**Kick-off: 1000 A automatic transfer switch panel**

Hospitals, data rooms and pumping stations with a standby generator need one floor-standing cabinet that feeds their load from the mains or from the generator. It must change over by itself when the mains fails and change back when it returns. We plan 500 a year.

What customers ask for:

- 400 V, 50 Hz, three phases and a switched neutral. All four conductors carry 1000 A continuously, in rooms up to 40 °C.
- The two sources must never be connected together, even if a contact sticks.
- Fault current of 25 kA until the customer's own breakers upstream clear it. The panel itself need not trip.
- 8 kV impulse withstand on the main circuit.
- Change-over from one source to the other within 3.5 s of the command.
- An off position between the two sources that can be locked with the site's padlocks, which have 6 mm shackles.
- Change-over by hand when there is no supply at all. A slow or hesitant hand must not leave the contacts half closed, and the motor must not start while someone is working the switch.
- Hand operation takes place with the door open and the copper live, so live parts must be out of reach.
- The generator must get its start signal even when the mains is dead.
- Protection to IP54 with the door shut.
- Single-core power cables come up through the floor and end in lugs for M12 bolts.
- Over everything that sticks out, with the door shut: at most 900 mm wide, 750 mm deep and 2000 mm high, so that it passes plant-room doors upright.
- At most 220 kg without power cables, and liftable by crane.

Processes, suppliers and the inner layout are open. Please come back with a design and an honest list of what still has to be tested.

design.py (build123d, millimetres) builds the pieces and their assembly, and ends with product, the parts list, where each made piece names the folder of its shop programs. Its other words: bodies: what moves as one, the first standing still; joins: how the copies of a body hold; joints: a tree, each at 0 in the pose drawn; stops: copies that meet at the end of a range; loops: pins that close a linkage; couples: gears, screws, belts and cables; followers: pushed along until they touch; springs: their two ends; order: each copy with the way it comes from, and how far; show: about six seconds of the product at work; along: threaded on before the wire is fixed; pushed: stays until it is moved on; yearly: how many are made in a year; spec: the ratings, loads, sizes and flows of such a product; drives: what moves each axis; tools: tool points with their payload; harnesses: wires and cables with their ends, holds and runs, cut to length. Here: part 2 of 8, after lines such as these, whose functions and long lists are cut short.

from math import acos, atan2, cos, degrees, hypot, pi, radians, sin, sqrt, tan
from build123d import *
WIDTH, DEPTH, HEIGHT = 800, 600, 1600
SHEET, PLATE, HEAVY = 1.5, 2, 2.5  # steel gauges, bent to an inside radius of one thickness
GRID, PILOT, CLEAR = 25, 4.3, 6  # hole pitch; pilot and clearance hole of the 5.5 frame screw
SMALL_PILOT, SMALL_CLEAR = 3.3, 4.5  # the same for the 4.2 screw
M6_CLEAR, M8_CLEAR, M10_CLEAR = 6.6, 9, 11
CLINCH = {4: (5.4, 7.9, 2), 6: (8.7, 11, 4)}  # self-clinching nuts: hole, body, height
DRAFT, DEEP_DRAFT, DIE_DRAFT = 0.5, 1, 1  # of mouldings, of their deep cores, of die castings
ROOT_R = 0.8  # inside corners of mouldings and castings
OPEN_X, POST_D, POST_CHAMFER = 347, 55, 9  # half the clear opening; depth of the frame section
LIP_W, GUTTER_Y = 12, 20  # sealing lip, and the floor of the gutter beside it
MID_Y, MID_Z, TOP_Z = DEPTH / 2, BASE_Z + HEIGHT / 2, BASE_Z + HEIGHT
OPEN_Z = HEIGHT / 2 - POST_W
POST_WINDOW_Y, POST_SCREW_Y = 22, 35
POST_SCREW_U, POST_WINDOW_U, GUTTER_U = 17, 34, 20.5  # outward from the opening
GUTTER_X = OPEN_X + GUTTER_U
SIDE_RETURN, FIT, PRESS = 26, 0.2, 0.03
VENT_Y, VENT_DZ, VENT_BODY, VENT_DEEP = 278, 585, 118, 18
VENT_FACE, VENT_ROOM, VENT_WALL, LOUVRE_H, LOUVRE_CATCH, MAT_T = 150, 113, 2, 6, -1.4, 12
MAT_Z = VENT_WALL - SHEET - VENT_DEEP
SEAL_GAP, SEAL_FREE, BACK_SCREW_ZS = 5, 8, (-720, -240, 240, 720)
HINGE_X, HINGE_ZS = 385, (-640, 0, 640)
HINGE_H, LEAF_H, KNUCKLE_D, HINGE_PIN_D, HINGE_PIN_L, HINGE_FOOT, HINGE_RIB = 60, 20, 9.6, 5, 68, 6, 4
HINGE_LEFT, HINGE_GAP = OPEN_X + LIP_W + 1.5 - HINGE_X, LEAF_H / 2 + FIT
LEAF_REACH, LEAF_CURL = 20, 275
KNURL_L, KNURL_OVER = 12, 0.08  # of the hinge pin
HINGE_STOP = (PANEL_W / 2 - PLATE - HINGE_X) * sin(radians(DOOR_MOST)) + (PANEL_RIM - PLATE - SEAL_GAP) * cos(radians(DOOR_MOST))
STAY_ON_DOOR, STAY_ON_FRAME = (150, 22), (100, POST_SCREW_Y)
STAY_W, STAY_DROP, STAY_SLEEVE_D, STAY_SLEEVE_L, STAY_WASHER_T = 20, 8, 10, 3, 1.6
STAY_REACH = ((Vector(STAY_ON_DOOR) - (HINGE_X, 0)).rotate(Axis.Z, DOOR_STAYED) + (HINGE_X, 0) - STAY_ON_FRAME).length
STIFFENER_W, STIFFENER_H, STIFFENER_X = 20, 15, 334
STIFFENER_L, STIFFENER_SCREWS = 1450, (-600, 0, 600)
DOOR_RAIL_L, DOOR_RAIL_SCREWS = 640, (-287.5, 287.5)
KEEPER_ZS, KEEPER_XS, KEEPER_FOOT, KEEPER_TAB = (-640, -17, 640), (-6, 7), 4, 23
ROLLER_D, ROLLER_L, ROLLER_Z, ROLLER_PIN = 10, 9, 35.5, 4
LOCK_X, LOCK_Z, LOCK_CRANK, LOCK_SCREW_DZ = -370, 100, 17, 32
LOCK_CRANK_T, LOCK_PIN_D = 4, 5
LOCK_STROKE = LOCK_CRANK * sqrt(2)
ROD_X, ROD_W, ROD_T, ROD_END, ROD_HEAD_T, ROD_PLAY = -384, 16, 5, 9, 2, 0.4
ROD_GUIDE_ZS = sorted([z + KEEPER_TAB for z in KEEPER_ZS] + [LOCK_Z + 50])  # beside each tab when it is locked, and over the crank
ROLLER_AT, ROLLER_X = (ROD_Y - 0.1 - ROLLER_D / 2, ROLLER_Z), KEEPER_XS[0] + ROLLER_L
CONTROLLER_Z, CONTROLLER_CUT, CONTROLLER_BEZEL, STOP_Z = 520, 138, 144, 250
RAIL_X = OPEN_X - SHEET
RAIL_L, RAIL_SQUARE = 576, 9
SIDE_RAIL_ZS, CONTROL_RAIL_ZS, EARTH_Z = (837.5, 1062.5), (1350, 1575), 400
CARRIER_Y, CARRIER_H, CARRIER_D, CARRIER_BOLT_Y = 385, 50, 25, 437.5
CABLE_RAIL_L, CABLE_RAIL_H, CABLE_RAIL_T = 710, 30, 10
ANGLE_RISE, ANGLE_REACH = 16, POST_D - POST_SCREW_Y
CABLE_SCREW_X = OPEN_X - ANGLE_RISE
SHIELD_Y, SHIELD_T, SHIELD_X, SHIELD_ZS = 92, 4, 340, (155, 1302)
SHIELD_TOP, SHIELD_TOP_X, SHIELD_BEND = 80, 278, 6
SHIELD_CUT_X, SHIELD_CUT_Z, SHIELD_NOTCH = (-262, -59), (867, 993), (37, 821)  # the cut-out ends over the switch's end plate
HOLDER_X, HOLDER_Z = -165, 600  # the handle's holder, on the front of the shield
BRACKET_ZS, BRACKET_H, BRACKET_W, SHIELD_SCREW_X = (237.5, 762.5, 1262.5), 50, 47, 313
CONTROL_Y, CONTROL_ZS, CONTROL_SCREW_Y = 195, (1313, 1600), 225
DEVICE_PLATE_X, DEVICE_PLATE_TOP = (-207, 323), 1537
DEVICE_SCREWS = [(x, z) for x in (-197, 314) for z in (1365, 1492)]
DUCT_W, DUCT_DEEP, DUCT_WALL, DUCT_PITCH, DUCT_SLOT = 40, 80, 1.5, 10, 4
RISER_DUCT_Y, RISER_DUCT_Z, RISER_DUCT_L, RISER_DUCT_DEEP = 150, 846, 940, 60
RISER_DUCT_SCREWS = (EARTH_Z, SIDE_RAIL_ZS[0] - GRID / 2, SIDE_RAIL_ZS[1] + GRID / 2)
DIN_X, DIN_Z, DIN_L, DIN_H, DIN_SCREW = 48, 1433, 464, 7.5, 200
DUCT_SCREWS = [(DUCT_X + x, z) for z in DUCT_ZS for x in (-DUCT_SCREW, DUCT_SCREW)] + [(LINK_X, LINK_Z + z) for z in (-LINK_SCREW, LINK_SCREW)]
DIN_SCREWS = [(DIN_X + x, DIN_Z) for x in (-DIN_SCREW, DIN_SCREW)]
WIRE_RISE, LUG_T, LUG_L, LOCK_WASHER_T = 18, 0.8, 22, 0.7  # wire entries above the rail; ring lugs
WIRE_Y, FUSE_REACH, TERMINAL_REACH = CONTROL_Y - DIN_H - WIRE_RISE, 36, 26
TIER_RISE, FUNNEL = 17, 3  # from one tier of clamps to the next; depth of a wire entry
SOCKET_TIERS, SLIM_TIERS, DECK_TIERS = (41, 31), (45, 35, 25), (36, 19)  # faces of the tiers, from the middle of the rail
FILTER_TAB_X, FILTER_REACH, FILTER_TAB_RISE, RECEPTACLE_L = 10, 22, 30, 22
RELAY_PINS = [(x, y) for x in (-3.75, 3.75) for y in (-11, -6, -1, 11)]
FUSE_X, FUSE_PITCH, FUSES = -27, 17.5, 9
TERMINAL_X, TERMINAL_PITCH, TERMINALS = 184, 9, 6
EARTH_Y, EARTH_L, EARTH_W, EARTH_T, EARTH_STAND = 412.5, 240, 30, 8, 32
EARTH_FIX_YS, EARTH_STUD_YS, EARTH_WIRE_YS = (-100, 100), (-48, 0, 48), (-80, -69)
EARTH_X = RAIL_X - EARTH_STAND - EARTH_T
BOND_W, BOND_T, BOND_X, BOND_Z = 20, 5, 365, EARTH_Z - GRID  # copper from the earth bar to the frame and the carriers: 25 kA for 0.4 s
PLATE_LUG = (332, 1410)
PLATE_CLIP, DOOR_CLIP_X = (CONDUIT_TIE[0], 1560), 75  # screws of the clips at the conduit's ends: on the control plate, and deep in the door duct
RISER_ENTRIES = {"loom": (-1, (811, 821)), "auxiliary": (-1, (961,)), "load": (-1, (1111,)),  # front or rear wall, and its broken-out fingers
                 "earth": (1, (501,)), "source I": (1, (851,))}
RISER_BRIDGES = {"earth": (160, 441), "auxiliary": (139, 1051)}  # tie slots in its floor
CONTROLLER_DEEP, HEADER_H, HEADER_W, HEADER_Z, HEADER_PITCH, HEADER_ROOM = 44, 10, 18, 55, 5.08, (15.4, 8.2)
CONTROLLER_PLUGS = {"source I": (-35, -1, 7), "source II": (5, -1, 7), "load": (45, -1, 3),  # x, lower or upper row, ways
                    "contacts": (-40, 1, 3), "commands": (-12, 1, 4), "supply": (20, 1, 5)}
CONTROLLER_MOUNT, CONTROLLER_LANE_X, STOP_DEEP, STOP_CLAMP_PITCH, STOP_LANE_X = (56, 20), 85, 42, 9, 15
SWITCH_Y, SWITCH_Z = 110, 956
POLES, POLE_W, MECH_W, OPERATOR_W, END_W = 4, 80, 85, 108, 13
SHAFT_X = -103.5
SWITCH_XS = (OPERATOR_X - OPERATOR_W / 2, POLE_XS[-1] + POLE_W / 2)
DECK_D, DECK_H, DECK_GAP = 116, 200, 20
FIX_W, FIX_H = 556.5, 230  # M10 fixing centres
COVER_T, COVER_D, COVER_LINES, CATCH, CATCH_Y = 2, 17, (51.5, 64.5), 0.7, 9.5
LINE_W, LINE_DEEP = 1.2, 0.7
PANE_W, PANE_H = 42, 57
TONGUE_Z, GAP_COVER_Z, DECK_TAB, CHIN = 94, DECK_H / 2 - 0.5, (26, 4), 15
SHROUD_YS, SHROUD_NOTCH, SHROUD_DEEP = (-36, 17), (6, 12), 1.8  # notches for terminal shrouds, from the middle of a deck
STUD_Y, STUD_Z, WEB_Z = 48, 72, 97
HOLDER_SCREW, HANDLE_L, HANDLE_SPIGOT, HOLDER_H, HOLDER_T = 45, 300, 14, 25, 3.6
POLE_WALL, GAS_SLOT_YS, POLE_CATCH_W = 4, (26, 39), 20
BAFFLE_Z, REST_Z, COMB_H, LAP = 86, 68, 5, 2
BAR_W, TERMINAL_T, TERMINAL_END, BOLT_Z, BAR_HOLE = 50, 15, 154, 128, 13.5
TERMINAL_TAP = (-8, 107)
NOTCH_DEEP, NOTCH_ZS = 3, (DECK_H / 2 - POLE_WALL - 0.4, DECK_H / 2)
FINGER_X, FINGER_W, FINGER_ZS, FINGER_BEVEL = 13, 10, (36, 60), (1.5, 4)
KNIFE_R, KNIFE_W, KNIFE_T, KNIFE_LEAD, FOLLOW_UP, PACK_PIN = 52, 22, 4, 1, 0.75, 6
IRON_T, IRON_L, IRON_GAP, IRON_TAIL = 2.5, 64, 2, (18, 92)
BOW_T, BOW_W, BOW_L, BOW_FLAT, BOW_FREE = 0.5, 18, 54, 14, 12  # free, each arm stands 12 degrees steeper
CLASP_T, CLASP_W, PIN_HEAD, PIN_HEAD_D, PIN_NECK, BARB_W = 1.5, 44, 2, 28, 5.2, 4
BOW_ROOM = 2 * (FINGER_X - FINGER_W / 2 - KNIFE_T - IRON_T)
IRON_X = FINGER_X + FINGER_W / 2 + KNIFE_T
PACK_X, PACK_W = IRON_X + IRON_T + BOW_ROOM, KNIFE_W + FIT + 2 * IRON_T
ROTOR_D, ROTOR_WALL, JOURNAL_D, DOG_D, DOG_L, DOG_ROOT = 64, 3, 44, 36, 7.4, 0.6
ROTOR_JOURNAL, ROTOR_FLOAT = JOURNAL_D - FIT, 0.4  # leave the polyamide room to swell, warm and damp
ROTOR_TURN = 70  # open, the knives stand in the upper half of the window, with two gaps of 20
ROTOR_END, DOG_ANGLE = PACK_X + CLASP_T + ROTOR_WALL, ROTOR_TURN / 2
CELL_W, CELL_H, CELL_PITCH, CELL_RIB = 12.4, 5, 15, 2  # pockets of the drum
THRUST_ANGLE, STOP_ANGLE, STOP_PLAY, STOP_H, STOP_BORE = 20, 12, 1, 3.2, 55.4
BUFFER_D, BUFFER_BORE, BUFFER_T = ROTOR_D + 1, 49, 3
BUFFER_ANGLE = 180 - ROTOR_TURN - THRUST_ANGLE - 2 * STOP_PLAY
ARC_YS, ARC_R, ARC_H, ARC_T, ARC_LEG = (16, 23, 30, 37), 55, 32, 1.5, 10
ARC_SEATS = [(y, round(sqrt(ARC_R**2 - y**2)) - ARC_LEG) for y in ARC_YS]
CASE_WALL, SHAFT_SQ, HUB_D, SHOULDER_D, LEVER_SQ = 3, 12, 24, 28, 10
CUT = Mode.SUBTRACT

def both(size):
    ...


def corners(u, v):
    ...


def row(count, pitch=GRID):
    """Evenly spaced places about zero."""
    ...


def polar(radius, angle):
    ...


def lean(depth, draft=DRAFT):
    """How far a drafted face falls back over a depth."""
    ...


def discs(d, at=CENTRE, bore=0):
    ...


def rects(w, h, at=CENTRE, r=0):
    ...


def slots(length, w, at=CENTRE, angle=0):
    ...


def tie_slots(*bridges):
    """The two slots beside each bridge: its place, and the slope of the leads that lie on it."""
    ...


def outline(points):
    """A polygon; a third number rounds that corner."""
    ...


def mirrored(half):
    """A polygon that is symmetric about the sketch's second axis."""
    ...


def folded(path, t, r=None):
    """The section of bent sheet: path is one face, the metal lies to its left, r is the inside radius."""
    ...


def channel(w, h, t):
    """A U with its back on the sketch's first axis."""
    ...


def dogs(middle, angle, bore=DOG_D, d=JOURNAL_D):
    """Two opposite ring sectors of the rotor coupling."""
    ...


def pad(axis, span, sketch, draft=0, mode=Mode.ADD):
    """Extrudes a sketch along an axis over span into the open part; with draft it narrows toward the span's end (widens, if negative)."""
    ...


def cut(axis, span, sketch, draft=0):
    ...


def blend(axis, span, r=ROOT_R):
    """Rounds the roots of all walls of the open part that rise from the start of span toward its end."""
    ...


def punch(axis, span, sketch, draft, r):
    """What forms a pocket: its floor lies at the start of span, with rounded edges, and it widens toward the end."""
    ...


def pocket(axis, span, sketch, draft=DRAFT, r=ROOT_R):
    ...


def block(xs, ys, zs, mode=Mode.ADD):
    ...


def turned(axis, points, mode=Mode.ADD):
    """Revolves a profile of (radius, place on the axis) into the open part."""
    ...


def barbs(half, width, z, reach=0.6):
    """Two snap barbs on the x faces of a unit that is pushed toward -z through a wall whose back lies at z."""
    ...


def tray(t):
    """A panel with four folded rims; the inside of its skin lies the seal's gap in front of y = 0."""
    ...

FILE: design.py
def make_seal():
    with BuildPart() as part:
        span = (-SEAL_GAP, SEAL_FREE - SEAL_GAP)
        pad("y", span, rects(2 * (OPEN_X + LIP_W), 2 * (OPEN_Z + LIP_W), r=LIP_W))
        cut("y", span, rects(2 * OPEN_X, 2 * OPEN_Z))
    return part.part


def make_vent():
    """Frame of a snap-in filter vent: a flange outside (+z), a lattice that holds the mat inside."""
    deep = -SHEET - VENT_DEEP
    lattice = [(x, y) for x in row(10, 10) for y in row(10, 10) if hypot(x, y) < 51]
    with BuildPart() as part:
        pad("z", (0, VENT_WALL), rects(VENT_FACE, VENT_FACE, r=6))
        pad("z", (deep, 0), rects(VENT_BODY, VENT_BODY, r=2))
        cut("z", (MAT_Z, VENT_WALL), rects(VENT_ROOM, VENT_ROOM))
        cut("z", (MAT_Z + MAT_T, LOUVRE_CATCH + 0.1), rects(VENT_ROOM + 1.4, 26))  # for the louvre's barbs
        for side in both(1):
            cut("x", (side * (VENT_BODY / 2 - 1), side * VENT_BODY / 2), rects(32, 8, [(36, deep + 9)]))
        barbs(VENT_BODY / 2, 24, -SHEET)
        cut("z", (deep, MAT_Z), rects(7.5, 7.5, lattice).rotate(Axis.Z, 45))
    return part.part


def make_filter_mat():
    with BuildPart() as part:
        pad("z", (MAT_Z, MAT_Z + MAT_T), rects(VENT_ROOM, VENT_ROOM))
    return part.part


def make_vent_louvre():
    """Its slats shed water; it is prised off from outside to change the mat."""
    spigot, slope = VENT_ROOM - FIT, LOUVRE_H - VENT_WALL
    with BuildPart() as part:
        pad("z", (VENT_WALL, LOUVRE_H), rects(VENT_FACE, VENT_FACE, r=6), draft=15)
        pad("z", (MAT_Z + MAT_T, VENT_WALL), rects(spigot, spigot) - rects(spigot - 2 * VENT_WALL, spigot - 2 * VENT_WALL))
        barbs(spigot / 2, 24, LOUVRE_CATCH)
        for y in row(9, 12):
            cut("x", both(54), outline([(y - 2, VENT_WALL), (y + 5, VENT_WALL), (y + 5 - slope, LOUVRE_H), (y - 2 - slope, LOUVRE_H)]))
    return part.part


def make_lifting_eye():
    with BuildPart() as part:
        turned("z", [(0, -20.5), (6, -20.5), (6, 0), (15, 0), (15, 4), (10, 11), (0, 11)])
        with Locations((0, 0, 28)):
            Torus(21, 6, rotation=(90, 0, 0))
    return part.part


# ---------------------------------------------------------------- Door
def make_door():
    with BuildPart() as part:
        skin = tray(PLATE)
        cut("y", skin, rects(CONTROLLER_CUT, CONTROLLER_CUT, [(0, CONTROLLER_Z)]))  # cutout 138
        cut("y", skin, discs(22.5, [(0, STOP_Z)]))  # 22 mm hole
        cut("y", skin, discs(16.5, [(LOCK_X, LOCK_Z)]))
        cut("y", skin, discs(SMALL_CLEAR, [(LOCK_X, LOCK_Z + z) for z in both(LOCK_SCREW_DZ)]))
    return part.part


def door_channel(length, screws):
    """Perforated U along z, its back on y = 0."""
    places = [z for z in row(2 * int((length / 2 - 10) / GRID) + 1) if z not in screws]
    with BuildPart() as part:
        pad("z", both(length / 2), channel(STIFFENER_W, STIFFENER_H, SHEET))
        cut("y", (0, SHEET), rects(7, 7, [(0, z) for z in places if z % 100 == 0]))
        cut("y", (0, SHEET), discs(SMALL_PILOT, [(0, z) for z in places if z % 100]))
        cut("y", (0, SHEET), discs(5.5, [(0, z) for z in screws]))
    return part.part


def make_door_stiffener():
    return door_channel(STIFFENER_L, STIFFENER_SCREWS)


def make_door_rail():
    return door_channel(DOOR_RAIL_L, DOOR_RAIL_SCREWS)


def hinge_hollows():
    """The gap for the leaf, the pocket in each arm, and the bolt hole."""
    seat, front, wide = GUTTER_Y - HINGE_FOOT, -KNUCKLE_D / 2 - 1, HINGE_H / 2 - HINGE_GAP - 2 * HINGE_RIB
    arms = both((HINGE_GAP + HINGE_H / 2) / 2)
    with BuildPart() as hollows:
        add(punch("y", (seat, -KNUCKLE_D), rects(HINGE_H, 2 * (HINGE_GAP - lean(seat - SEAL_GAP, DIE_DRAFT))), DIE_DRAFT, 1.5))
        add(punch("y", (HINGE_STOP - HINGE_RIB, front), rects(20, wide, [(-16, z) for z in arms], r=1.5), 2 * DIE_DRAFT, ROOT_R))
        add(punch("y", (seat, front), rects(9, wide - 3, [(HINGE_LEFT + 0.5, z) for z in arms], r=1.5), 2 * DIE_DRAFT, ROOT_R))
        pad("y", (GUTTER_Y, seat), discs(M6_CLEAR, [(GUTTER_X - HINGE_X, 0)]), -2 * DIE_DRAFT)
    return hollows.part


def seat_pockets():
    return punch("y", (GUTTER_Y - 7, GUTTER_Y), rects(2.6, 12, [(-15.6, z) for z in both(LEAF_H)], r=1.1), 3 * DIE_DRAFT, ROOT_R)


def make_hinge_body():
    """About its pin. It is bolted into the gutter, and its ribbed arms reach round the rim of the open door."""
    r, toe, back, stop = KNUCKLE_D / 2, -9.5, GUTTER_Y + 1, HINGE_STOP + lean(HINGE_GAP, DIE_DRAFT)
    section = outline([(0, -r), (0, stop), (-15.5, stop, 1), (-15.5, 7, 3), (toe, GUTTER_Y - HINGE_FOOT - 1.5, 1), (toe, back),
                       (HINGE_LEFT, back), (HINGE_LEFT, -r, 7)])
    with BuildPart() as part:
        for side in both(1):
            pad("z", (0, side * HINGE_H / 2), section + discs(KNUCKLE_D), DIE_DRAFT)
        block((HINGE_LEFT, 0), (GUTTER_Y, back), both(HINGE_H), CUT)
        add(hinge_hollows(), mode=CUT)
        add(seat_pockets(), mode=CUT)
        cut("z", both(HINGE_H / 2), discs(HINGE_PIN_D))
    return part.part


def make_hinge_leaf():
    """A strip that is welded to the door's skin and curled round the pin."""
    r = SEAL_GAP
    with BuildSketch() as section:
        Circle(r)
        Polygon((0, 0), *[polar(2 * r, angle) for angle in (LEAF_CURL - 90, 225, 270)], align=None, mode=CUT)
        with Locations((-LEAF_REACH / 2, HEAVY / 2 - r)):
            Rectangle(LEAF_REACH, HEAVY)
        Circle((HINGE_PIN_D + FIT) / 2, mode=CUT)
    with BuildPart() as part:
        pad("z", both(LEAF_H / 2), section.sketch)
    return part.part


def keeper_outline():
    seat, hook, r = GUTTER_Y - KEEPER_FOOT, ROLLER_AT[0] + ROLLER_D / 2, 3.2
    root, top, face = KEEPER_TAB - 9, ROLLER_Z + ROLLER_D / 2, hook - ROLLER_D
    return outline([(GUTTER_Y, -8), (GUTTER_Y, ROLLER_Z), (seat, ROLLER_Z), (seat, root, r), (hook, root, r), (hook, top, 4.8),
                    (face, top, 4.8), (face, root - 6, 2), (seat, root - 5, r), (seat, -8)])


def make_keeper():
    """About its screw; a tab of the lock rod runs over the roller and down behind its finger."""
    with BuildPart() as part:
        pad("x", KEEPER_XS, keeper_outline())
        cut("x", (KEEPER_XS[0], ROLLER_X), rects(ROLLER_D + 1, ROLLER_D + 1, [ROLLER_AT]))
        cut("x", KEEPER_XS, discs(ROLLER_PIN - PRESS, [ROLLER_AT]))
        cut("y", (GUTTER_Y - KEEPER_FOOT, GUTTER_Y), discs(M6_CLEAR))
    return part.part


def make_keeper_roller():
    return make_ring(ROLLER_PIN + FIT, ROLLER_D, ROLLER_L)


def make_headed_pin(d, length, point):
    """With a round head; its last stretch tapers to lead it in."""
    r, head, high = d / 2, 1.75 * d / 2, 0.6 * d
    with BuildPart() as part:
        turned("z", [(0, -length), (r - lean(point, 15), -length), (r, point - length), (r, 0), (head, 0), (head, high, r), (0, high)])
    return part.part


def make_hinge_pin():
    """It drops through body and leaf; the straight knurl under its head is tapped home in the upper arm."""
    shank, knurl = HINGE_PIN_D - 2 * PRESS, HINGE_PIN_D + KNURL_OVER
    with BuildPart() as part:
        add(make_headed_pin(shank, HINGE_PIN_L, 5))
        turned("z", [(0, -KNURL_L), (shank / 2, -KNURL_L), (knurl / 2, 1 - KNURL_L), (knurl / 2, 0), (0, 0)])
    return part.part


def make_lock_rod():
    """Drawn raised, with the door unlocked. Locked, each tab stands beside a guide screw, which takes the seal's pull."""
    tabs = [z + KEEPER_TAB + LOCK_STROKE for z in KEEPER_ZS]
    swing = LOCK_CRANK - LOCK_STROKE / 2
    with BuildPart() as part:
        block(both(ROD_W / 2), (0, ROD_T), (ROD_GUIDE_ZS[0] - ROD_END, tabs[-1] + ROD_END))
        pad("y", (0, ROD_T), rects(22, 12, [(11, z) for z in tabs], r=2))
        cut("y", (0, ROD_T), slots(LOCK_STROKE + 6, 6.3, [(0, z + LOCK_STROKE / 2) for z in ROD_GUIDE_ZS], 90))
        cut("y", (0, ROD_T), slots(swing + 5.4, 5.2, [(LOCK_X - LOCK_CRANK + swing / 2 - ROD_X, LOCK_Z + LOCK_STROKE / 2)]))
    return part.part


def make_door_stay():
    """Turns on the door and slides on the frame; the end of its slot stops the door."""
    way, length = STAY_SLEEVE_D + FIT, STAY_REACH - FIT / 2
    with BuildPart() as part:
        pad("z", both(HEAVY / 2), slots(length + STAY_W, STAY_W, [(length / 2, 0)]))
        cut("z", both(HEAVY / 2), discs(way))
        cut("z", both(HEAVY / 2), slots(length - 2 * STAY_W + way, way, [(length / 2 + STAY_W, 0)]))
    return part.part


def make_stay_bracket():
    skin = -STAY_ON_DOOR[1] - SEAL_GAP
    with BuildPart() as part:
        pad("x", both(STAY_W), folded([(STAY_W / 2, 0), (skin, 0), (skin, -12)], PLATE))
        fillet(part.edges().filter_by(Axis.Z).group_by(Axis.Y)[-1], 8)
        cut("z", (-PLATE, 0), discs(PILOT))
    return part.part


def make_lock_crank():
    with BuildPart() as part:
        pad("y", (0, LOCK_CRANK_T), slots(LOCK_CRANK + 11, 11, [polar(LOCK_CRANK / 2, 135)], 135))
        pad("y", (0, LOCK_CRANK_T), discs(18))
        cut("y", (0, LOCK_CRANK_T), rects(8.1, 8.1))
        cut("y", (0, LOCK_CRANK_T), discs(LOCK_PIN_D - PRESS, [polar(LOCK_CRANK, 135)]))
    return part.part


def make_lock_plate():
    with BuildPart() as part:
        pad("y", (0, -10), rects(30, 90, r=8), draft=5)
        pad("y", (0, 6), discs(16))
        cut("y", (-10, 6), discs(12.1))
        cut("y", (0, -9), discs(SMALL_PILOT, [(0, z) for z in both(LOCK_SCREW_DZ)]))
    return part.part


def make_door_handle():
    with BuildPart() as part:
        turned("y", [(0, -46), (11, -46), (11, -10.1), (6, -10.1), (6, 6.1), (7.5, 6.1), (7.5, 10), (0, 10)])
        pad("y", (-32, -45), slots(90, 16), draft=5)
        pad("y", (10, 14), rects(8, 8))
        cut("y", (2, 14), discs(5))
        cut("y", (-46, -42), rects(9, 2))  # keyhole
    return part.part


def make_controller():
    case, mouth = CONTROLLER_CUT - 0.4, -CONTROLLER_DEEP - HEADER_H
    with BuildPart() as part:
        pad("z", (0, 9), rects(CONTROLLER_BEZEL, CONTROLLER_BEZEL, r=5))
        pad("z", (-CONTROLLER_DEEP, 0), rects(case, case, r=2))
        pad("z", (mouth, -CONTROLLER_DEEP), rects(112, HEADER_W, [(0, y) for y in both(HEADER_Z)]))
        for x, side, ways in CONTROLLER_PLUGS.values():  # headers for pluggable terminals 5.08
            cut("z", (mouth, mouth + HEADER_ROOM[1]), rects(ways * HEADER_PITCH + 2 * FIT, HEADER_ROOM[0], [(x, side * HEADER_Z)]))
        cut("z", (8, 9), rects(84, 44, [(0, 28)], r=2))
        pad("z", (9, 10), discs(13, [(x, y) for x in row(5, 24) for y in (-20, -46)]))
        barbs(case / 2, 30, -PLATE, 0.8)
    return part.part


def make_stop_body():  # 22 mm device
    with BuildPart() as part:
        turned("z", [(0, -STOP_DEEP), (11, -STOP_DEEP), (11, 0), (30, 0), (30, 1), (15, 1), (15, 12), (7.1, 12), (7.1, 8), (9, 8), (9, 2), (0, 2)])
        cut("z", (-STOP_DEEP, FUNNEL - STOP_DEEP), rects(5, 5, [(x, 0) for x in row(2, STOP_CLAMP_PITCH)]))  # clamps of its break contact
    return part.part


def make_stop_button():
    with BuildPart() as part:
        turned("z", [(0, 6), (8.9, 6), (8.9, 8), (7, 8), (7, 18), (20, 18), (20, 30, 7), (0, 30)])
    return part.part


# ---------------------------------------------------------------- Rails, shield, control plate
def system_rail(rows, flange):
    """A perforated channel along y, its face on x = 0; the flat ends lie on the uprights."""
    half, zs, inner = rows * GRID / 2, row(rows), MID_Y - POST_D - 2
    with BuildPart() as part:
        pad("y", both(inner), folded([(flange, half), (0, half), (0, -half), (flange, -half)], SHEET))
        pad("x", (0, SHEET), rects(RAIL_L, 2 * (half - 2 * SHEET)))
        cut("x", (0, SHEET), discs(PILOT, [(y, z) for y in (*row(19), *both(MID_Y - POST_SCREW_Y)) for z in zs]))
        cut("x", (0, SHEET), rects(RAIL_SQUARE, RAIL_SQUARE, [(y, z) for y in row(20) for z in zs]))
        if rows > 1:
            cut("z", both(half), rects(RAIL_SQUARE, RAIL_SQUARE, [(flange / 2 + 1, y) for y in row(19)]))
    return part.part


def make_side_rail():
    return system_rail(2, 24)


def make_light_rail():
    return system_rail(1, 15)


def make_carrier():
    tab, half = CARRIER_BOLT_Y - CARRIER_Y, CARRIER_H / 2
    rises = [SWITCH_Z + z - rail for z, rail in zip(both(FIX_H / 2), SIDE_RAIL_ZS)]
    with BuildPart() as part:
        pad("x", both(RAIL_X - 2 * HEAVY), folded([(CARRIER_D, half), (0, half), (0, -half), (CARRIER_D, -half)], HEAVY))
        pad("z", both(half - 2 * HEAVY), channel(2 * RAIL_X, tab + GRID / 2, HEAVY))
        cut("x", both(RAIL_X), discs(M8_CLEAR, [(tab, z) for z in row(2)]))
        cut("y", (0, HEAVY), slots(11 + rises[1] - rises[0], 11, [(sum(SWITCH_XS) / 2 + x, sum(rises) / 2) for x in both(FIX_W / 2)], 90))
    return part.part


def make_cable_rail():
    with BuildPart() as part:
        pad("y", (-CABLE_RAIL_T, 0), rects(CABLE_RAIL_L, CABLE_RAIL_H))
        cut("y", (-CABLE_RAIL_T, 0), discs(M6_CLEAR, [(x, 0) for x in both(CABLE_SCREW_X)]))
    return part.part


def make_rail_angle():
    with BuildPart() as part:
        pad("z", both(20), folded([(0, 30), (0, 0), (28, 0)], PLATE))
        cut("x", (0, PLATE), discs(CLEAR, [(ANGLE_REACH, z) for z in row(2)]))
        cut("y", (0, PLATE), discs(CLINCH[6][0], [(ANGLE_RISE, 0)]))
    return part.part


def make_shield_bracket():
    """Its long leg lies on the upright at x = 0; the shield lies on the short one at y = 0."""
    reach = SHIELD_Y + SHIELD_T - POST_SCREW_Y
    with BuildPart() as part:
        pad("z", both(BRACKET_H / 2), folded([(BRACKET_W, PLATE), (0, PLATE), (0, -reach - 10)], PLATE))
        fillet(part.edges().filter_by(Axis.Y).group_by(Axis.X)[-1], 5)
        cut("x", (0, PLATE), discs(CLEAR, [(-reach, z) for z in row(2)]))
        cut("y", (0, PLATE), discs(CLINCH[6][0], [(OPEN_X - SHIELD_SCREW_X, 0)]))
    return part.part


def make_shield():
    (low, top), (left, right), (sill, head) = SHIELD_ZS, SHIELD_CUT_X, SHIELD_CUT_Z
    notch_left, notch_right = (SHAFT_X + x for x in both(SHIELD_NOTCH[0] / 2))
    opening = [(left, head), (left, sill), (notch_left, sill), (notch_left, SHIELD_NOTCH[1]), (notch_right, SHIELD_NOTCH[1]),
               (notch_right, sill), (right, sill), (right, head)]
    with BuildPart() as part:
        pad("x", (-SHIELD_X, SHIELD_TOP_X), folded([(SHIELD_TOP, top), (0, top), (0, low)], SHIELD_T, SHIELD_BEND))
        block((SHIELD_TOP_X, SHIELD_X), (0, SHIELD_T), (low, top - SHIELD_T - SHIELD_BEND))
        cut("y", (0, SHIELD_T), outline([(*corner, 3) for corner in opening]))
        cut("y", (0, SHIELD_T), discs(8, [(x, z) for x in both(SHIELD_SCREW_X) for z in BRACKET_ZS]))
        cut("y", (0, SHIELD_T), discs(SMALL_CLEAR, [(HOLDER_X, HOLDER_Z + z) for z in both(HOLDER_SCREW)]))
    return part.part


def make_warning_sign():
    with BuildPart() as part:
        pad("z", (0, 0.3), mirrored([(44, 0, 1), (0, 76, 1)]))
    return part.part


def make_notice(w, h):
    with BuildPart() as part:
        pad("z", (0, 0.3), rects(w, h, r=2))
    return part.part


def make_control_plate():
    screw_y = CONTROL_SCREW_Y - CONTROL_Y - PLATE
    with BuildPart() as part:
        pad("z", CONTROL_ZS, channel(2 * RAIL_X, screw_y + 12, PLATE))
        cut("x", both(RAIL_X), discs(CLEAR, [(screw_y, z) for z in CONTROL_RAIL_ZS]))
        cut("y", (0, PLATE), discs(PILOT, DEVICE_SCREWS))
        cut("y", (0, PLATE), discs(CLINCH[6][0], [PLATE_LUG]))
        cut("y", (0, PLATE), discs(SMALL_PILOT, [PLATE_CLIP]))
        cut("y", (0, PLATE), discs(CLINCH[4][1] + 2.1, DUCT_SCREWS + DIN_SCREWS))  # room for the device plate's nuts
    return part.part


def make_device_plate():
    with BuildPart() as part:
        block(DEVICE_PLATE_X, (0, PLATE), (CONTROL_ZS[0], DEVICE_PLATE_TOP))
        cut("y", (0, PLATE), discs(CLEAR, DEVICE_SCREWS))
        cut("y", (0, PLATE), discs(CLINCH[4][0], DUCT_SCREWS + DIN_SCREWS))
    return part.part


def make_earth_bar():
    with BuildPart() as part:
        pad("x", (0, EARTH_T), rects(EARTH_L, EARTH_W))
        for d, ys in ((M8_CLEAR, (*EARTH_FIX_YS, CARRIER_BOLT_Y - EARTH_Y)), (M10_CLEAR, EARTH_STUD_YS), (4, EARTH_WIRE_YS)):
            cut("x", (0, EARTH_T), discs(d, [(y, 0) for y in ys]))
    return part.part


def make_earth_link():
    """From the rear bolt of the earth bar to a window in the back of the upright, where the paint is masked."""
    y, post, window = EARTH_FIX_YS[1], DEPTH - POST_D - EARTH_Y, OPEN_X + POST_WINDOW_U - EARTH_X
    low = BOND_Z - EARTH_Z
    with BuildPart() as part:
        pad("z", (low - BOND_W / 2, low + BOND_W / 2), folded([(0, y - BOND_W / 2), (0, post - BOND_T), (window + 12, post - BOND_T)], BOND_T))
        block((-BOND_T, 0), (y - BOND_W / 2, y + BOND_W / 2), (low, 12))
        cut("x", (-BOND_T, 0), discs(M8_CLEAR, [(y, 0)]))
        cut("y", (post - BOND_T, post), discs(M10_CLEAR, [(window, low)]))
    return part.part

def make_earth_strip():
    """From the back of the earth bar, up along the side wall and clear of the incoming cables, to the bolts of both carriers of the switch."""
    foot, wall, tabs = EARTH_T + BOND_T, BOND_X - EARTH_X, RAIL_X - HEAVY - EARTH_X
    holes = [z + v - EARTH_Z for z in SIDE_RAIL_ZS for v in row(2)]
    knee = holes[0] - 2 * GRID
    path = [(foot, -EARTH_W / 2), (foot, GRID), (wall, GRID), (wall, knee - (wall - tabs) / tan(radians(30))), (tabs, knee), (tabs, holes[-1] + 12)]
    with BuildPart() as part:
        pad("y", both(BOND_W / 2), folded(path, BOND_T))
        cut("x", (0, tabs), discs(M8_CLEAR, [(0, z) for z in (0, *holes)]))
    return part.part


# ---------------------------------------------------------------- Bought control gear: along x, standing on z = 0
def make_duct(length, screws, w=DUCT_W, deep=DUCT_DEEP, hole=SMALL_CLEAR, gaps=(), bridges=()):
    """Slotted wiring duct; its fingers end in a neck and a bead for the lid. Where a bundle passes, they are broken out: gaps gives place and wall."""
    out, top, t = w / 2, deep - DUCT_WALL, DUCT_WALL
    with BuildPart() as part:
        pad("x", both(length / 2), mirrored([(out, 0), (out, top - 8), (out - 2.4, top - 6), (out - 2.4, top - 2), (out - t, top - 2), (out - t, top),
                                             (out - 3.7, top), (out - 3.7, top - 6.7), (out - t, top - 8.7), (out - t, t)]))
        cut("z", (9, deep), rects(DUCT_SLOT, w, [(x, 0) for x in row(2 * int(length / 2 / DUCT_PITCH - 0.5) + 1, DUCT_PITCH)]))
        if gaps:
            cut("z", (9, deep), rects(DUCT_PITCH, w / 2, [(x, side * out) for x, side in gaps]))
        if bridges:
            cut("z", (0, t), tie_slots(*bridges))
        cut("z", (0, t), discs(hole, [(x, 0) for x in screws]))
    return part.part


def make_riser_duct():
    gaps = [(z - RISER_DUCT_Z, side) for side, zs in RISER_ENTRIES.values() for z in zs]
    bridges = [(z - RISER_DUCT_Z, y - RISER_DUCT_Y, 0) for y, z in RISER_BRIDGES.values()]
    return make_duct(RISER_DUCT_L, [z - RISER_DUCT_Z for z in RISER_DUCT_SCREWS], DUCT_W, RISER_DUCT_DEEP, CLEAR, gaps, bridges)


def make_duct_lid(length, w=DUCT_W, deep=DUCT_DEEP):
    out, top, t = w / 2, deep - DUCT_WALL, DUCT_WALL
    with BuildPart() as part:
        pad("x", both(length / 2), mirrored([(out - t, top), (out - t, top - 2.1), (out - 2.3, top - 2.1), (out - 2.3, top - 3), (out - t, top - 5.5),
                                             (out, top - 5.5), (out, deep, 1)]))
    return part.part


def make_din_rail():  # DIN rail 35 x 7.5
    with BuildPart() as part:
        pad("x", both(DIN_L / 2), folded([(-17.5, DIN_H - 1), (-13.5, DIN_H - 1), (-13.5, 0), (13.5, 0), (13.5, DIN_H - 1), (17.5, DIN_H - 1)], 1, 0.8))
        cut("z", (0, 1), slots(15, 5.3, [(x, 0) for x in row(17)]))
    return part.part


def rail_device(width, half_profile):
    """A device with a DIN foot: the floor of its recess is z = 0, and two hooks reach behind the rail's lips."""
    foot = [(17.6, 0), (17.6, -1.2), (16.4, -1.2), (17.6, -4), (half_profile[0][0], -4)]
    pad("x", both(width / 2), mirrored(foot + half_profile))


def wire_entries(tiers, w, xs=(0,)):
    """The funnels of the clamps, at both ends of a device."""
    for tier, reach in enumerate(tiers):
        for side in both(1):
            cut("y", (side * (reach - FUNNEL), side * reach), rects(w, 7, [(x, WIRE_RISE + tier * TIER_RISE) for x in xs]))


def make_fuse_holder():
    w = FUSE_PITCH - FIT
    with BuildPart() as part:
        rail_device(w, [(40, 38, 2), (22.5, 40), (22.5, 58, 2)])
        cut("z", (57.4, 58), rects(w, 0.8, [(0, y) for y in (-12, 4)]))
        block(both(w / 2 - 2), (13, 20), (58, 62))  # grip of the fuse carrier
        cut("z", (30, 41), discs(6.5, [(0, y) for y in both(31)]))
        for side in both(1):
            cut("y", (side * FUSE_REACH, side * 40), rects(8, 9, [(0, WIRE_RISE)]))
    return part.part


def make_relay_socket():
    with BuildPart() as part:
        rail_device(15.8, [(41, 24), (31, 24), (31, 42), (16, 42), (16, 22)])
        cut("z", (35, 42), discs(4.5, corners(4, 24)))
        cut("z", (19, 24), discs(4.5, corners(4, 36)))
        cut("z", (17, 22), discs(1.5, RELAY_PINS))
        wire_entries(SOCKET_TIERS, 6, both(4))
    return part.part


def make_relay():
    with BuildPart() as part:
        pad("z", (22, 54), rects(12.6, 29, r=1))
        pad("z", (18, 22), discs(1.5, RELAY_PINS))
        block(both(5), (-14, -6), (54, 60))  # release lever
    return part.part


def make_slim_relay():
    with BuildPart() as part:
        rail_device(6.2, [(45, 26), (35, 26), (35, 42), (25, 42), (25, 56), (15, 56), (15, 68)])
        for y, top in ((40, 26), (30, 42), (20, 56)):
            cut("z", (top - 5, top), discs(4, [(0, -y), (0, y)]))
        wire_entries(SLIM_TIERS, 4.6)
    return part.part


def make_filter():
    with BuildPart() as part:
        rail_device(33, [(FILTER_REACH, 40, 2)])
        pad("y", (-FILTER_REACH - 8, -FILTER_REACH), rects(6.3, 0.8, [(x, FILTER_TAB_RISE) for x in both(FILTER_TAB_X)]))
    return part.part


def make_receptacle():
    with BuildPart() as part:
        pad("y", (-12, 0), rects(9.5, 5, r=1.5))
        pad("y", (-RECEPTACLE_L, -12), discs(6.5))
        cut("y", (-8, 0), rects(6.3, 0.8 - PRESS))
    return part.part


def make_terminal():
    with BuildPart() as part:
        rail_device(TERMINAL_PITCH - FIT, [(TERMINAL_REACH, 24), (19, 28), (17, 39)])
        cut("z", (30, 39), discs(5.5, [(0, y) for y in both(10)]))
        cut("z", (35, 39), rects(5, 4))
        wire_entries([TERMINAL_REACH], 6)
    return part.part


def make_deck_terminal():
    with BuildPart() as part:
        rail_device(6.8, [(36, 30), (19, 32), (17, 55)])
        cut("z", (48, 55), discs(4.2, [(0, y) for y in both(10)]))
        cut("z", (24, 33), discs(4.2, [(0, y) for y in both(28)]))
        wire_entries(DECK_TIERS, 5)
    return part.part


def make_end_stop():
    with BuildPart() as part:
        rail_device(7.8, [(23, 22), (15, 30)])
        cut("z", (24, 30), discs(4.5))
    return part.part


# ---------------------------------------------------------------- Pole, about its rotor (the x axis)
def catch(side):
    """The section of a catch for a front cover, on the upper (1) or lower (-1) face."""
    z = DECK_H / 2
    return outline([(y - DECK_D / 2, side * v) for y, v in ((1, z - 1), (4, z + CATCH), (CATCH_Y, z + CATCH), (CATCH_Y, z - 1))])


def finger():
    """The section of a fixed contact's finger."""
    x, y, (across, along) = FINGER_W / 2, TERMINAL_T / 2, FINGER_BEVEL
    return mirrored([(x - across, -y), (x, along - y), (x, y - along), (x - across, y)])


def knife_outline():
    with BuildSketch() as sketch:
        Circle(KNIFE_R)
        Rectangle(KNIFE_W, 2 * KNIFE_R + 2, mode=Mode.INTERSECT)
        Circle((PACK_PIN + FIT) / 2, mode=CUT)
    return sketch.sketch


def shroud_notches():
    return rects(SHROUD_NOTCH[1], 2 * SHROUD_DEEP, [(y, z) for y in SHROUD_YS for z in both(DECK_H / 2)], r=0.5)


def make_pole_half():
    """Two alike close a pole, the second turned over about y: the lips and spigots of each enter the rebates of the other."""
    x, y, z = POLE_W / 2, DECK_D / 2, DECK_H / 2
    floor, seat, edge = x - POLE_WALL, TERMINAL_T + 0.6, PANE_H / 2 + 0.3
    comb = [(9.5, 42, 2), (26, 35), (43, 24, 2), (43, 68), (26, 75), (9.5, 79)]
    grooves = [at for u, v in ARC_SEATS for at in corners(u, v + ARC_H / 2)]
    with BuildPart() as part:
        pad("x", (0, x), rects(DECK_D, DECK_H, r=1.5), DRAFT)
        cut("x", (0, floor), rects(DECK_D - 2 * POLE_WALL, DECK_H - 2 * POLE_WALL, r=3), DRAFT)
        blend("x", (floor, 0), POLE_WALL / 2)
        pad("x", (floor, 0), rects(16, 14, corners(STUD_Y + 1, STUD_Z), r=2.5), DRAFT)
        pad("x", (floor, 0), rects(3.5, 36, corners(TERMINAL_T / 2 + 1.75, z - 20), r=1), DRAFT)  # cheeks beside the fixed contacts
        pad("x", (floor, BAR_W / 2 + 0.1), rects(TERMINAL_T + 3, 4, [(0, v) for v in both(REST_Z)]), DRAFT)  # and rests under them
        pad("x", (floor, 0), rects(24, 3.5, corners(20.5, BAFFLE_Z), r=1), DRAFT)  # baffles before the gas slots
        pad("x", (floor, ROTOR_END - 2), discs(ROTOR_D + 7, bore=BUFFER_D), DRAFT)  # keeps the arc's gas from the journal
        pad("x", (floor, floor - STOP_H), dogs(0, STOP_ANGLE, STOP_BORE, ROTOR_D + 4), DRAFT)  # backs of the rotor's buffers
        pad("x", (floor, floor - STOP_H), discs(BUFFER_BORE), DRAFT)  # inner wall of their groove
        for u, v in corners(1, 1):
            pad("x", (floor, floor - COMB_H), outline([(u * a, v * b, *r) for a, b, *r in comb]), 2 * DRAFT)
        cut("x", (floor, floor - COMB_H), rects(ARC_T + 0.1, ARC_H + FIT, grooves), -2 * DRAFT)
        cut("x", (floor - STOP_H, x), discs(JOURNAL_D + 0.35), DRAFT)
        pad("x", (0, -LAP), discs(10.4, [(u, STUD_Z) for u in both(STUD_Y)]), 2)
        cut("x", (0, LAP + FIT), discs(10.6, [(u, -STUD_Z) for u in both(STUD_Y)]), 2)
        for side, start in ((1, 1), (-1, edge + 5)):
            long, middle = STUD_Z - 10 - start, (STUD_Z - 10 + start) / 2
            pad("x", (0, -LAP), rects(1.8, long, [(side * (y - POLE_WALL + 0.9), middle)]), 2)
            cut("x", (0, LAP + FIT), rects(POLE_WALL, long + 1, [(side * (y - POLE_WALL), -middle)]), 2)
        cut("x", (x, -LAP), discs(6.5, corners(STUD_Y, STUD_Z)), -DRAFT)
        cut("x", (0, BAR_W / 2 - NOTCH_DEEP + 0.1), rects(seat + FIT, POLE_WALL + 2, [(0, v) for v in both(z - POLE_WALL / 2)]), DRAFT)
        cut("x", (0, PANE_W / 2 + 0.1), outline([(-y - 1, edge - 1), (-y + 2, edge + 2), (-y + 5, edge - 1),
                                                 (-y + 5, 1 - edge), (-y + 2, -edge - 2), (-y - 1, 1 - edge)]), DRAFT)
        for v in (side * v for v in GAS_SLOT_YS for side in both(1)):
            gas_slot = outline([(0, v - 3.15), (15, v - 3, 2.8), (15, v + 3, 2.8), (0, v + 3.15)])
            for side in both(1):
                cut("z", (side * (z - POLE_WALL - 1), side * z), gas_slot)
        cut("x", (0, x), rects(3.2, 2.4, corners(y, TONGUE_Z)), -DRAFT)
        cut("x", (x - SHROUD_NOTCH[0], x), shroud_notches(), -2 * DRAFT)
        cut("x", (x - LINE_W, x), rects(SHROUD_YS[1] - SHROUD_YS[0], 2 * SHROUD_DEEP - 1, [(sum(SHROUD_YS) / 2, v) for v in both(z)]))
        for side in both(1):
            pad("x", (0, POLE_CATCH_W / 2), catch(side), DRAFT)
    return part.part


def make_rotor_buffer():
    """Rubber of 90 Shore A, astride a lug in the housing's groove. The four of a rotor take its 3 J at a quarter's squeeze, with about 360 N on each lug."""
    floor = POLE_W / 2 - POLE_WALL
    with BuildPart() as part:
        pad("x", (floor - BUFFER_T, floor), dogs(0, BUFFER_ANGLE, BUFFER_BORE, BUFFER_D) & rects(BUFFER_D, BUFFER_D, [(BUFFER_D / 2, 0)]))
        cut("x", (floor - BUFFER_T, floor), dogs(0, STOP_ANGLE, STOP_BORE, BUFFER_D + 2))
    return part.part


def make_window():
    """Its V edges slide into the pole halves."""
    with BuildPart() as part:
        pad("x", both(PANE_W / 2), mirrored([(0, -PANE_H / 2 - 2), (1.7, -PANE_H / 2 - 0.3), (1.7, PANE_H / 2 + 0.3), (0, PANE_H / 2 + 2)]))
    return part.part


def make_fixed_contact():
    """Terminal pad, notches for the housing's wall, and two bevelled fingers for the knives."""
    x, y = BAR_W / 2, TERMINAL_T / 2
    with BuildPart() as part:
        block(both(x), both(y), (FINGER_ZS[1], TERMINAL_END))
        for side in both(1):
            pad("z", FINGER_ZS, Pos(side * FINGER_X, 0) * finger())
            block((side * (x - NOTCH_DEEP), side * x), both(y), NOTCH_ZS, CUT)
        cut("y", both(y), discs(BAR_HOLE, [(0, BOLT_Z)]))
        cut("y", both(y), discs(4, [TERMINAL_TAP]))
    return part.part


def make_rotor():
    """A ribbed drum with a shaft for the knife pack; its two lugs (left) enter the claws (right) of its neighbour.
    The ends of its thrust pads run into the housing's buffers, closed and open."""
    x, r, cheek = POLE_W / 2, ROTOR_D / 2, PACK_W / 2 + ROTOR_WALL
    lug_end, pad_end, pad_angle = -ROTOR_END - DOG_L, x - POLE_WALL - ROTOR_FLOAT, 90 - ROTOR_TURN / 2
    thrust_pads = dogs(pad_angle, THRUST_ANGLE, BUFFER_BORE + 0.6, ROTOR_D - 1.4)
    pad_cores = discs(2.4, [polar((BUFFER_BORE + ROTOR_D) / 4, pad_angle + turn) for turn in (0, 180)])
    cells = [rects(CELL_W, h, [(u, v) for u in row(4, CELL_PITCH) for v in (-start - h / 2, start + CLASP_T + h / 2)], r=1.2)
             for start, h in ((cheek, CELL_H), (cheek + CELL_H + CELL_RIB, r))]
    with BuildPart() as part:
        pad("x", both(ROTOR_END), discs(ROTOR_D))
        cut("x", both(PACK_X - 2), discs(ROTOR_D + 2) - mirrored([(18.5, -25.8), (28, -15), (r - 0.1, -1.5), (r - 0.1, 1.5), (28, 15), (18.5, 25.8)]))
        for side in both(1):
            cut("z", (0, side * r), rects(2 * (PACK_X + CLASP_T) + 0.1, PACK_W + CLASP_T + 2 * FIT, [(0, CLASP_T / 2)], r=1), -DRAFT)
            for cell_row in cells:
                pocket("z", (side * 1.2, side * r), cell_row)
            pad("x", (side * ROTOR_END, side * pad_end), thrust_pads, 2)
        pad("x", (ROTOR_END, x + DOG_L), discs(ROTOR_JOURNAL, bore=DOG_D - FIT), DRAFT)
        cut("x", (x, x + DOG_L), dogs(0, DOG_ANGLE, DOG_D - 2, JOURNAL_D + 2), -DRAFT)
        pad("x", (-ROTOR_END, lug_end), discs(DOG_D - 0.3, bore=DOG_D - 4), DRAFT)
        pad("x", (-ROTOR_END, lug_end), dogs(0, DOG_ANGLE, DOG_D - 2, ROTOR_JOURNAL), DRAFT)
        for end in both(ROTOR_END):
            blend("x", (end, 2 * end), DOG_ROOT)
        cut("x", (lug_end, -ROTOR_END - 1), discs(2.4, [polar(DOG_D / 2 + 1, lug + angle) for lug in (0, 180) for angle in row(2, 13)]), 2 * DRAFT)
        for side, d in zip(both(1), (PACK_PIN, PIN_NECK)):
            cut("x", (side * pad_end, side * ROTOR_END), pad_cores, 2 * DRAFT)
            cut("x", (0, side * ROTOR_END), discs(d + 0.1))
    return part.part


def make_knife():
    """The edges of its contact face (+x) lead onto the finger; those of its back clear the bends of its iron."""
    with BuildPart() as part:
        pad("x", both(KNIFE_T / 2), knife_outline())
        chamfer(part.edges().filter_by(Axis.Z), KNIFE_LEAD)
    return part.part


def make_contact_iron():
    """A channel round the back of each knife. The two of a pair make a ring that the current draws shut, against the pull of the other pair:
    at 52.5 kA peak an inner knife still bears on its fingers with about 110 N."""
    back, tip, y = -KNIFE_T / 2 - IRON_T, (KNIFE_T + FINGER_W - IRON_GAP) / 2, PACK_W / 2
    with BuildPart() as part:
        pad("z", both(IRON_L / 2), folded([(tip, y), (back, y), (back, -y), (tip, -y)], IRON_T, IRON_T / 2))
        pad("x", (back, back + IRON_T), rects(*IRON_TAIL))
        cut("x", (back, back + IRON_T), discs(PACK_PIN + FIT))
    return part.part


def make_contact_spring():
    """A bow of spring strip, drawn as it sits: the three of a pack press with about 55 N, and with 42 N when the contacts are worn out."""
    x = BOW_ROOM / 2 + 0.02
    with BuildPart() as part:
        pad("y", both(BOW_W / 2), folded([(BOW_T - x, -BOW_L / 2), (x, -BOW_FLAT / 2), (x, BOW_FLAT / 2), (BOW_T - x, BOW_L / 2)], BOW_T, 8))
        cut("x", both(BOW_ROOM), discs(PACK_PIN + FIT))
    return part.part


def make_spring_guide():
    """Clasps the knife pack and bears its springs, so that the rotor's plastic doesn't."""
    x, back = PACK_X + CLASP_T, PACK_W / 2 + CLASP_T + 0.15
    with BuildPart() as part:
        pad("z", both(CLASP_W / 2), folded([(x, -BOW_W / 2), (x, back), (-x, back), (-x, -BOW_W / 2)], CLASP_T))
        cut("x", both(x), discs(PACK_PIN + FIT))
    return part.part


def make_knife_spacer():
    """Keeps an open pair of knives apart for the finger's bevel; closed, it is loose by what the knives may follow as they wear."""
    with BuildPart() as part:
        pad("x", both(FINGER_W / 2 - FOLLOW_UP), discs(10, bore=PACK_PIN + 0.4))
    return part.part


def make_locking_pin():
    """Fluted, with a slit end whose flat-sided barbs snap out behind the rotor's wall. Its wide head covers the hole on the mechanism's side,
    so that the way through air from the live pack to the driver's steel is over 14, as reinforced insulation for 8 kV asks."""
    r, neck, shoulder = PACK_PIN / 2, -ROTOR_END - 0.1, ROTOR_WALL - ROTOR_END + 0.1
    rim, top = PIN_HEAD_D / 2, ROTOR_END + PIN_HEAD
    with BuildPart() as part:
        turned("x", [(0, neck - 3), (r - 0.9, neck - 3), (r, neck - 0.5), (r, neck), (PIN_NECK / 2, neck), (PIN_NECK / 2, shoulder), (r, shoulder),
                     (r, ROTOR_END), (r + 2, ROTOR_END), (rim, ROTOR_END + lean(rim)), (rim, top - lean(rim)), (r + 2, top), (0, top)])
        for side in both(1):
            block((neck - 3, neck), both(r), (side * BARB_W / 2, side * r), CUT)
            cut("z", (0, side * PACK_PIN), slots(26, 1.8, [(neck, 0)]), -2)
            pocket("z", (side, side * PACK_PIN), slots(48.5, 1.8, [(7.25, 0)]), 2, 0.6)
    return part.part


def make_arc_plate():
    x, throat = POLE_W / 2 - POLE_WALL - 0.1, IRON_X + IRON_T + 2
    with BuildPart() as part:
        pad("y", both(ARC_T / 2), mirrored([(0, ARC_LEG, 2), (FINGER_X, ARC_LEG + 9, 2), (throat, ARC_LEG, 2), (throat, 0, 1), (x, 0, 1), (x, ARC_H, 1)]))
    return part.part


def scribed(lines):
    """The section of the round grooves that run across the front."""
    return slots(2 * LINE_W, LINE_W, [(LINE_DEEP - COVER_T - LINE_W, side * z) for z in lines for side in both(1)])


def front_cover(width, lines, catches, catch_w):
    """A cover on the face y = 0, with scribed lines, and two flanges whose windows snap over catches."""
    z, end = DECK_H / 2, COVER_D - COVER_T
    half = [(0, z, ROOT_R), (end, z + lean(end)), (end, z + COVER_T), (-COVER_T, z + COVER_T - lean(COVER_D), COVER_T + ROOT_R)]
    pad("x", both(width / 2 - FIT), outline(half + [(y, -v, *r) for y, v, *r in half[::-1]]))
    cut("x", both(width / 2), scribed(lines))
    cut("y", (CATCH_Y + 0.1, -COVER_T), cover_windows(catches, catch_w), -DRAFT)


def cover_windows(catches, catch_w):
    return rects(catch_w + 0.6, 4 * COVER_T, [(u, v) for u in catches for v in both(DECK_H / 2 + COVER_T + 1)], r=0.5)


def make_pole_cover():
    with BuildPart() as part:
        front_cover(POLE_W, COVER_LINES, [0], POLE_CATCH_W)
        cut("y", (-COVER_T, 0), rects(PANE_W + 2, PANE_H + 2), draft=30)
    return part.part


def gap_cover(width):
    """Closes the gap between the decks; its tongues lie in grooves of both."""
    foot, top, length = TONGUE_Z - COVER_T / 2, GAP_COVER_Z, width - FIT
    pad("z", (foot, foot + COVER_T), rects(length, DECK_GAP + 2.4), 2 * DRAFT)
    pad("z", (foot, top), rects(length, DECK_GAP), 2 * DRAFT)
    cut("z", (foot, top - COVER_T), rects(length - 1.3 * COVER_T, DECK_GAP - 2 * COVER_T, r=1.2), 2 * DRAFT)
    blend("z", (top - COVER_T, foot))


def make_intermediate_cover():
    with BuildPart() as part:
        gap_cover(POLE_W)
    return part.part


def tab_notches():
    with BuildPart() as notches:
        pad("z", (GAP_COVER_Z - COVER_T - FIT, GAP_COVER_Z), rects(DECK_TAB[0] + 2 * FIT, 2 * (DECK_TAB[1] + FIT), [(0, y) for y in both(DECK_GAP / 2)], r=0.5), -3)
    return notches.part


def make_wheel_cover():
    """Between the mechanisms, whose tabs keep it from sliding."""
    with BuildPart() as part:
        gap_cover(MECH_W)
        add(tab_notches(), mode=CUT)
    return part.part


# ---------------------------------------------------------------- Mechanism, about the crossing of shaft (y) and rotors (x)
def frame_room(depth=0):
    inset = CASE_WALL + lean(depth, DEEP_DRAFT)
    return rects(MECH_W - 2 * inset, DECK_H - 2 * inset, r=2 * CASE_WALL - inset)
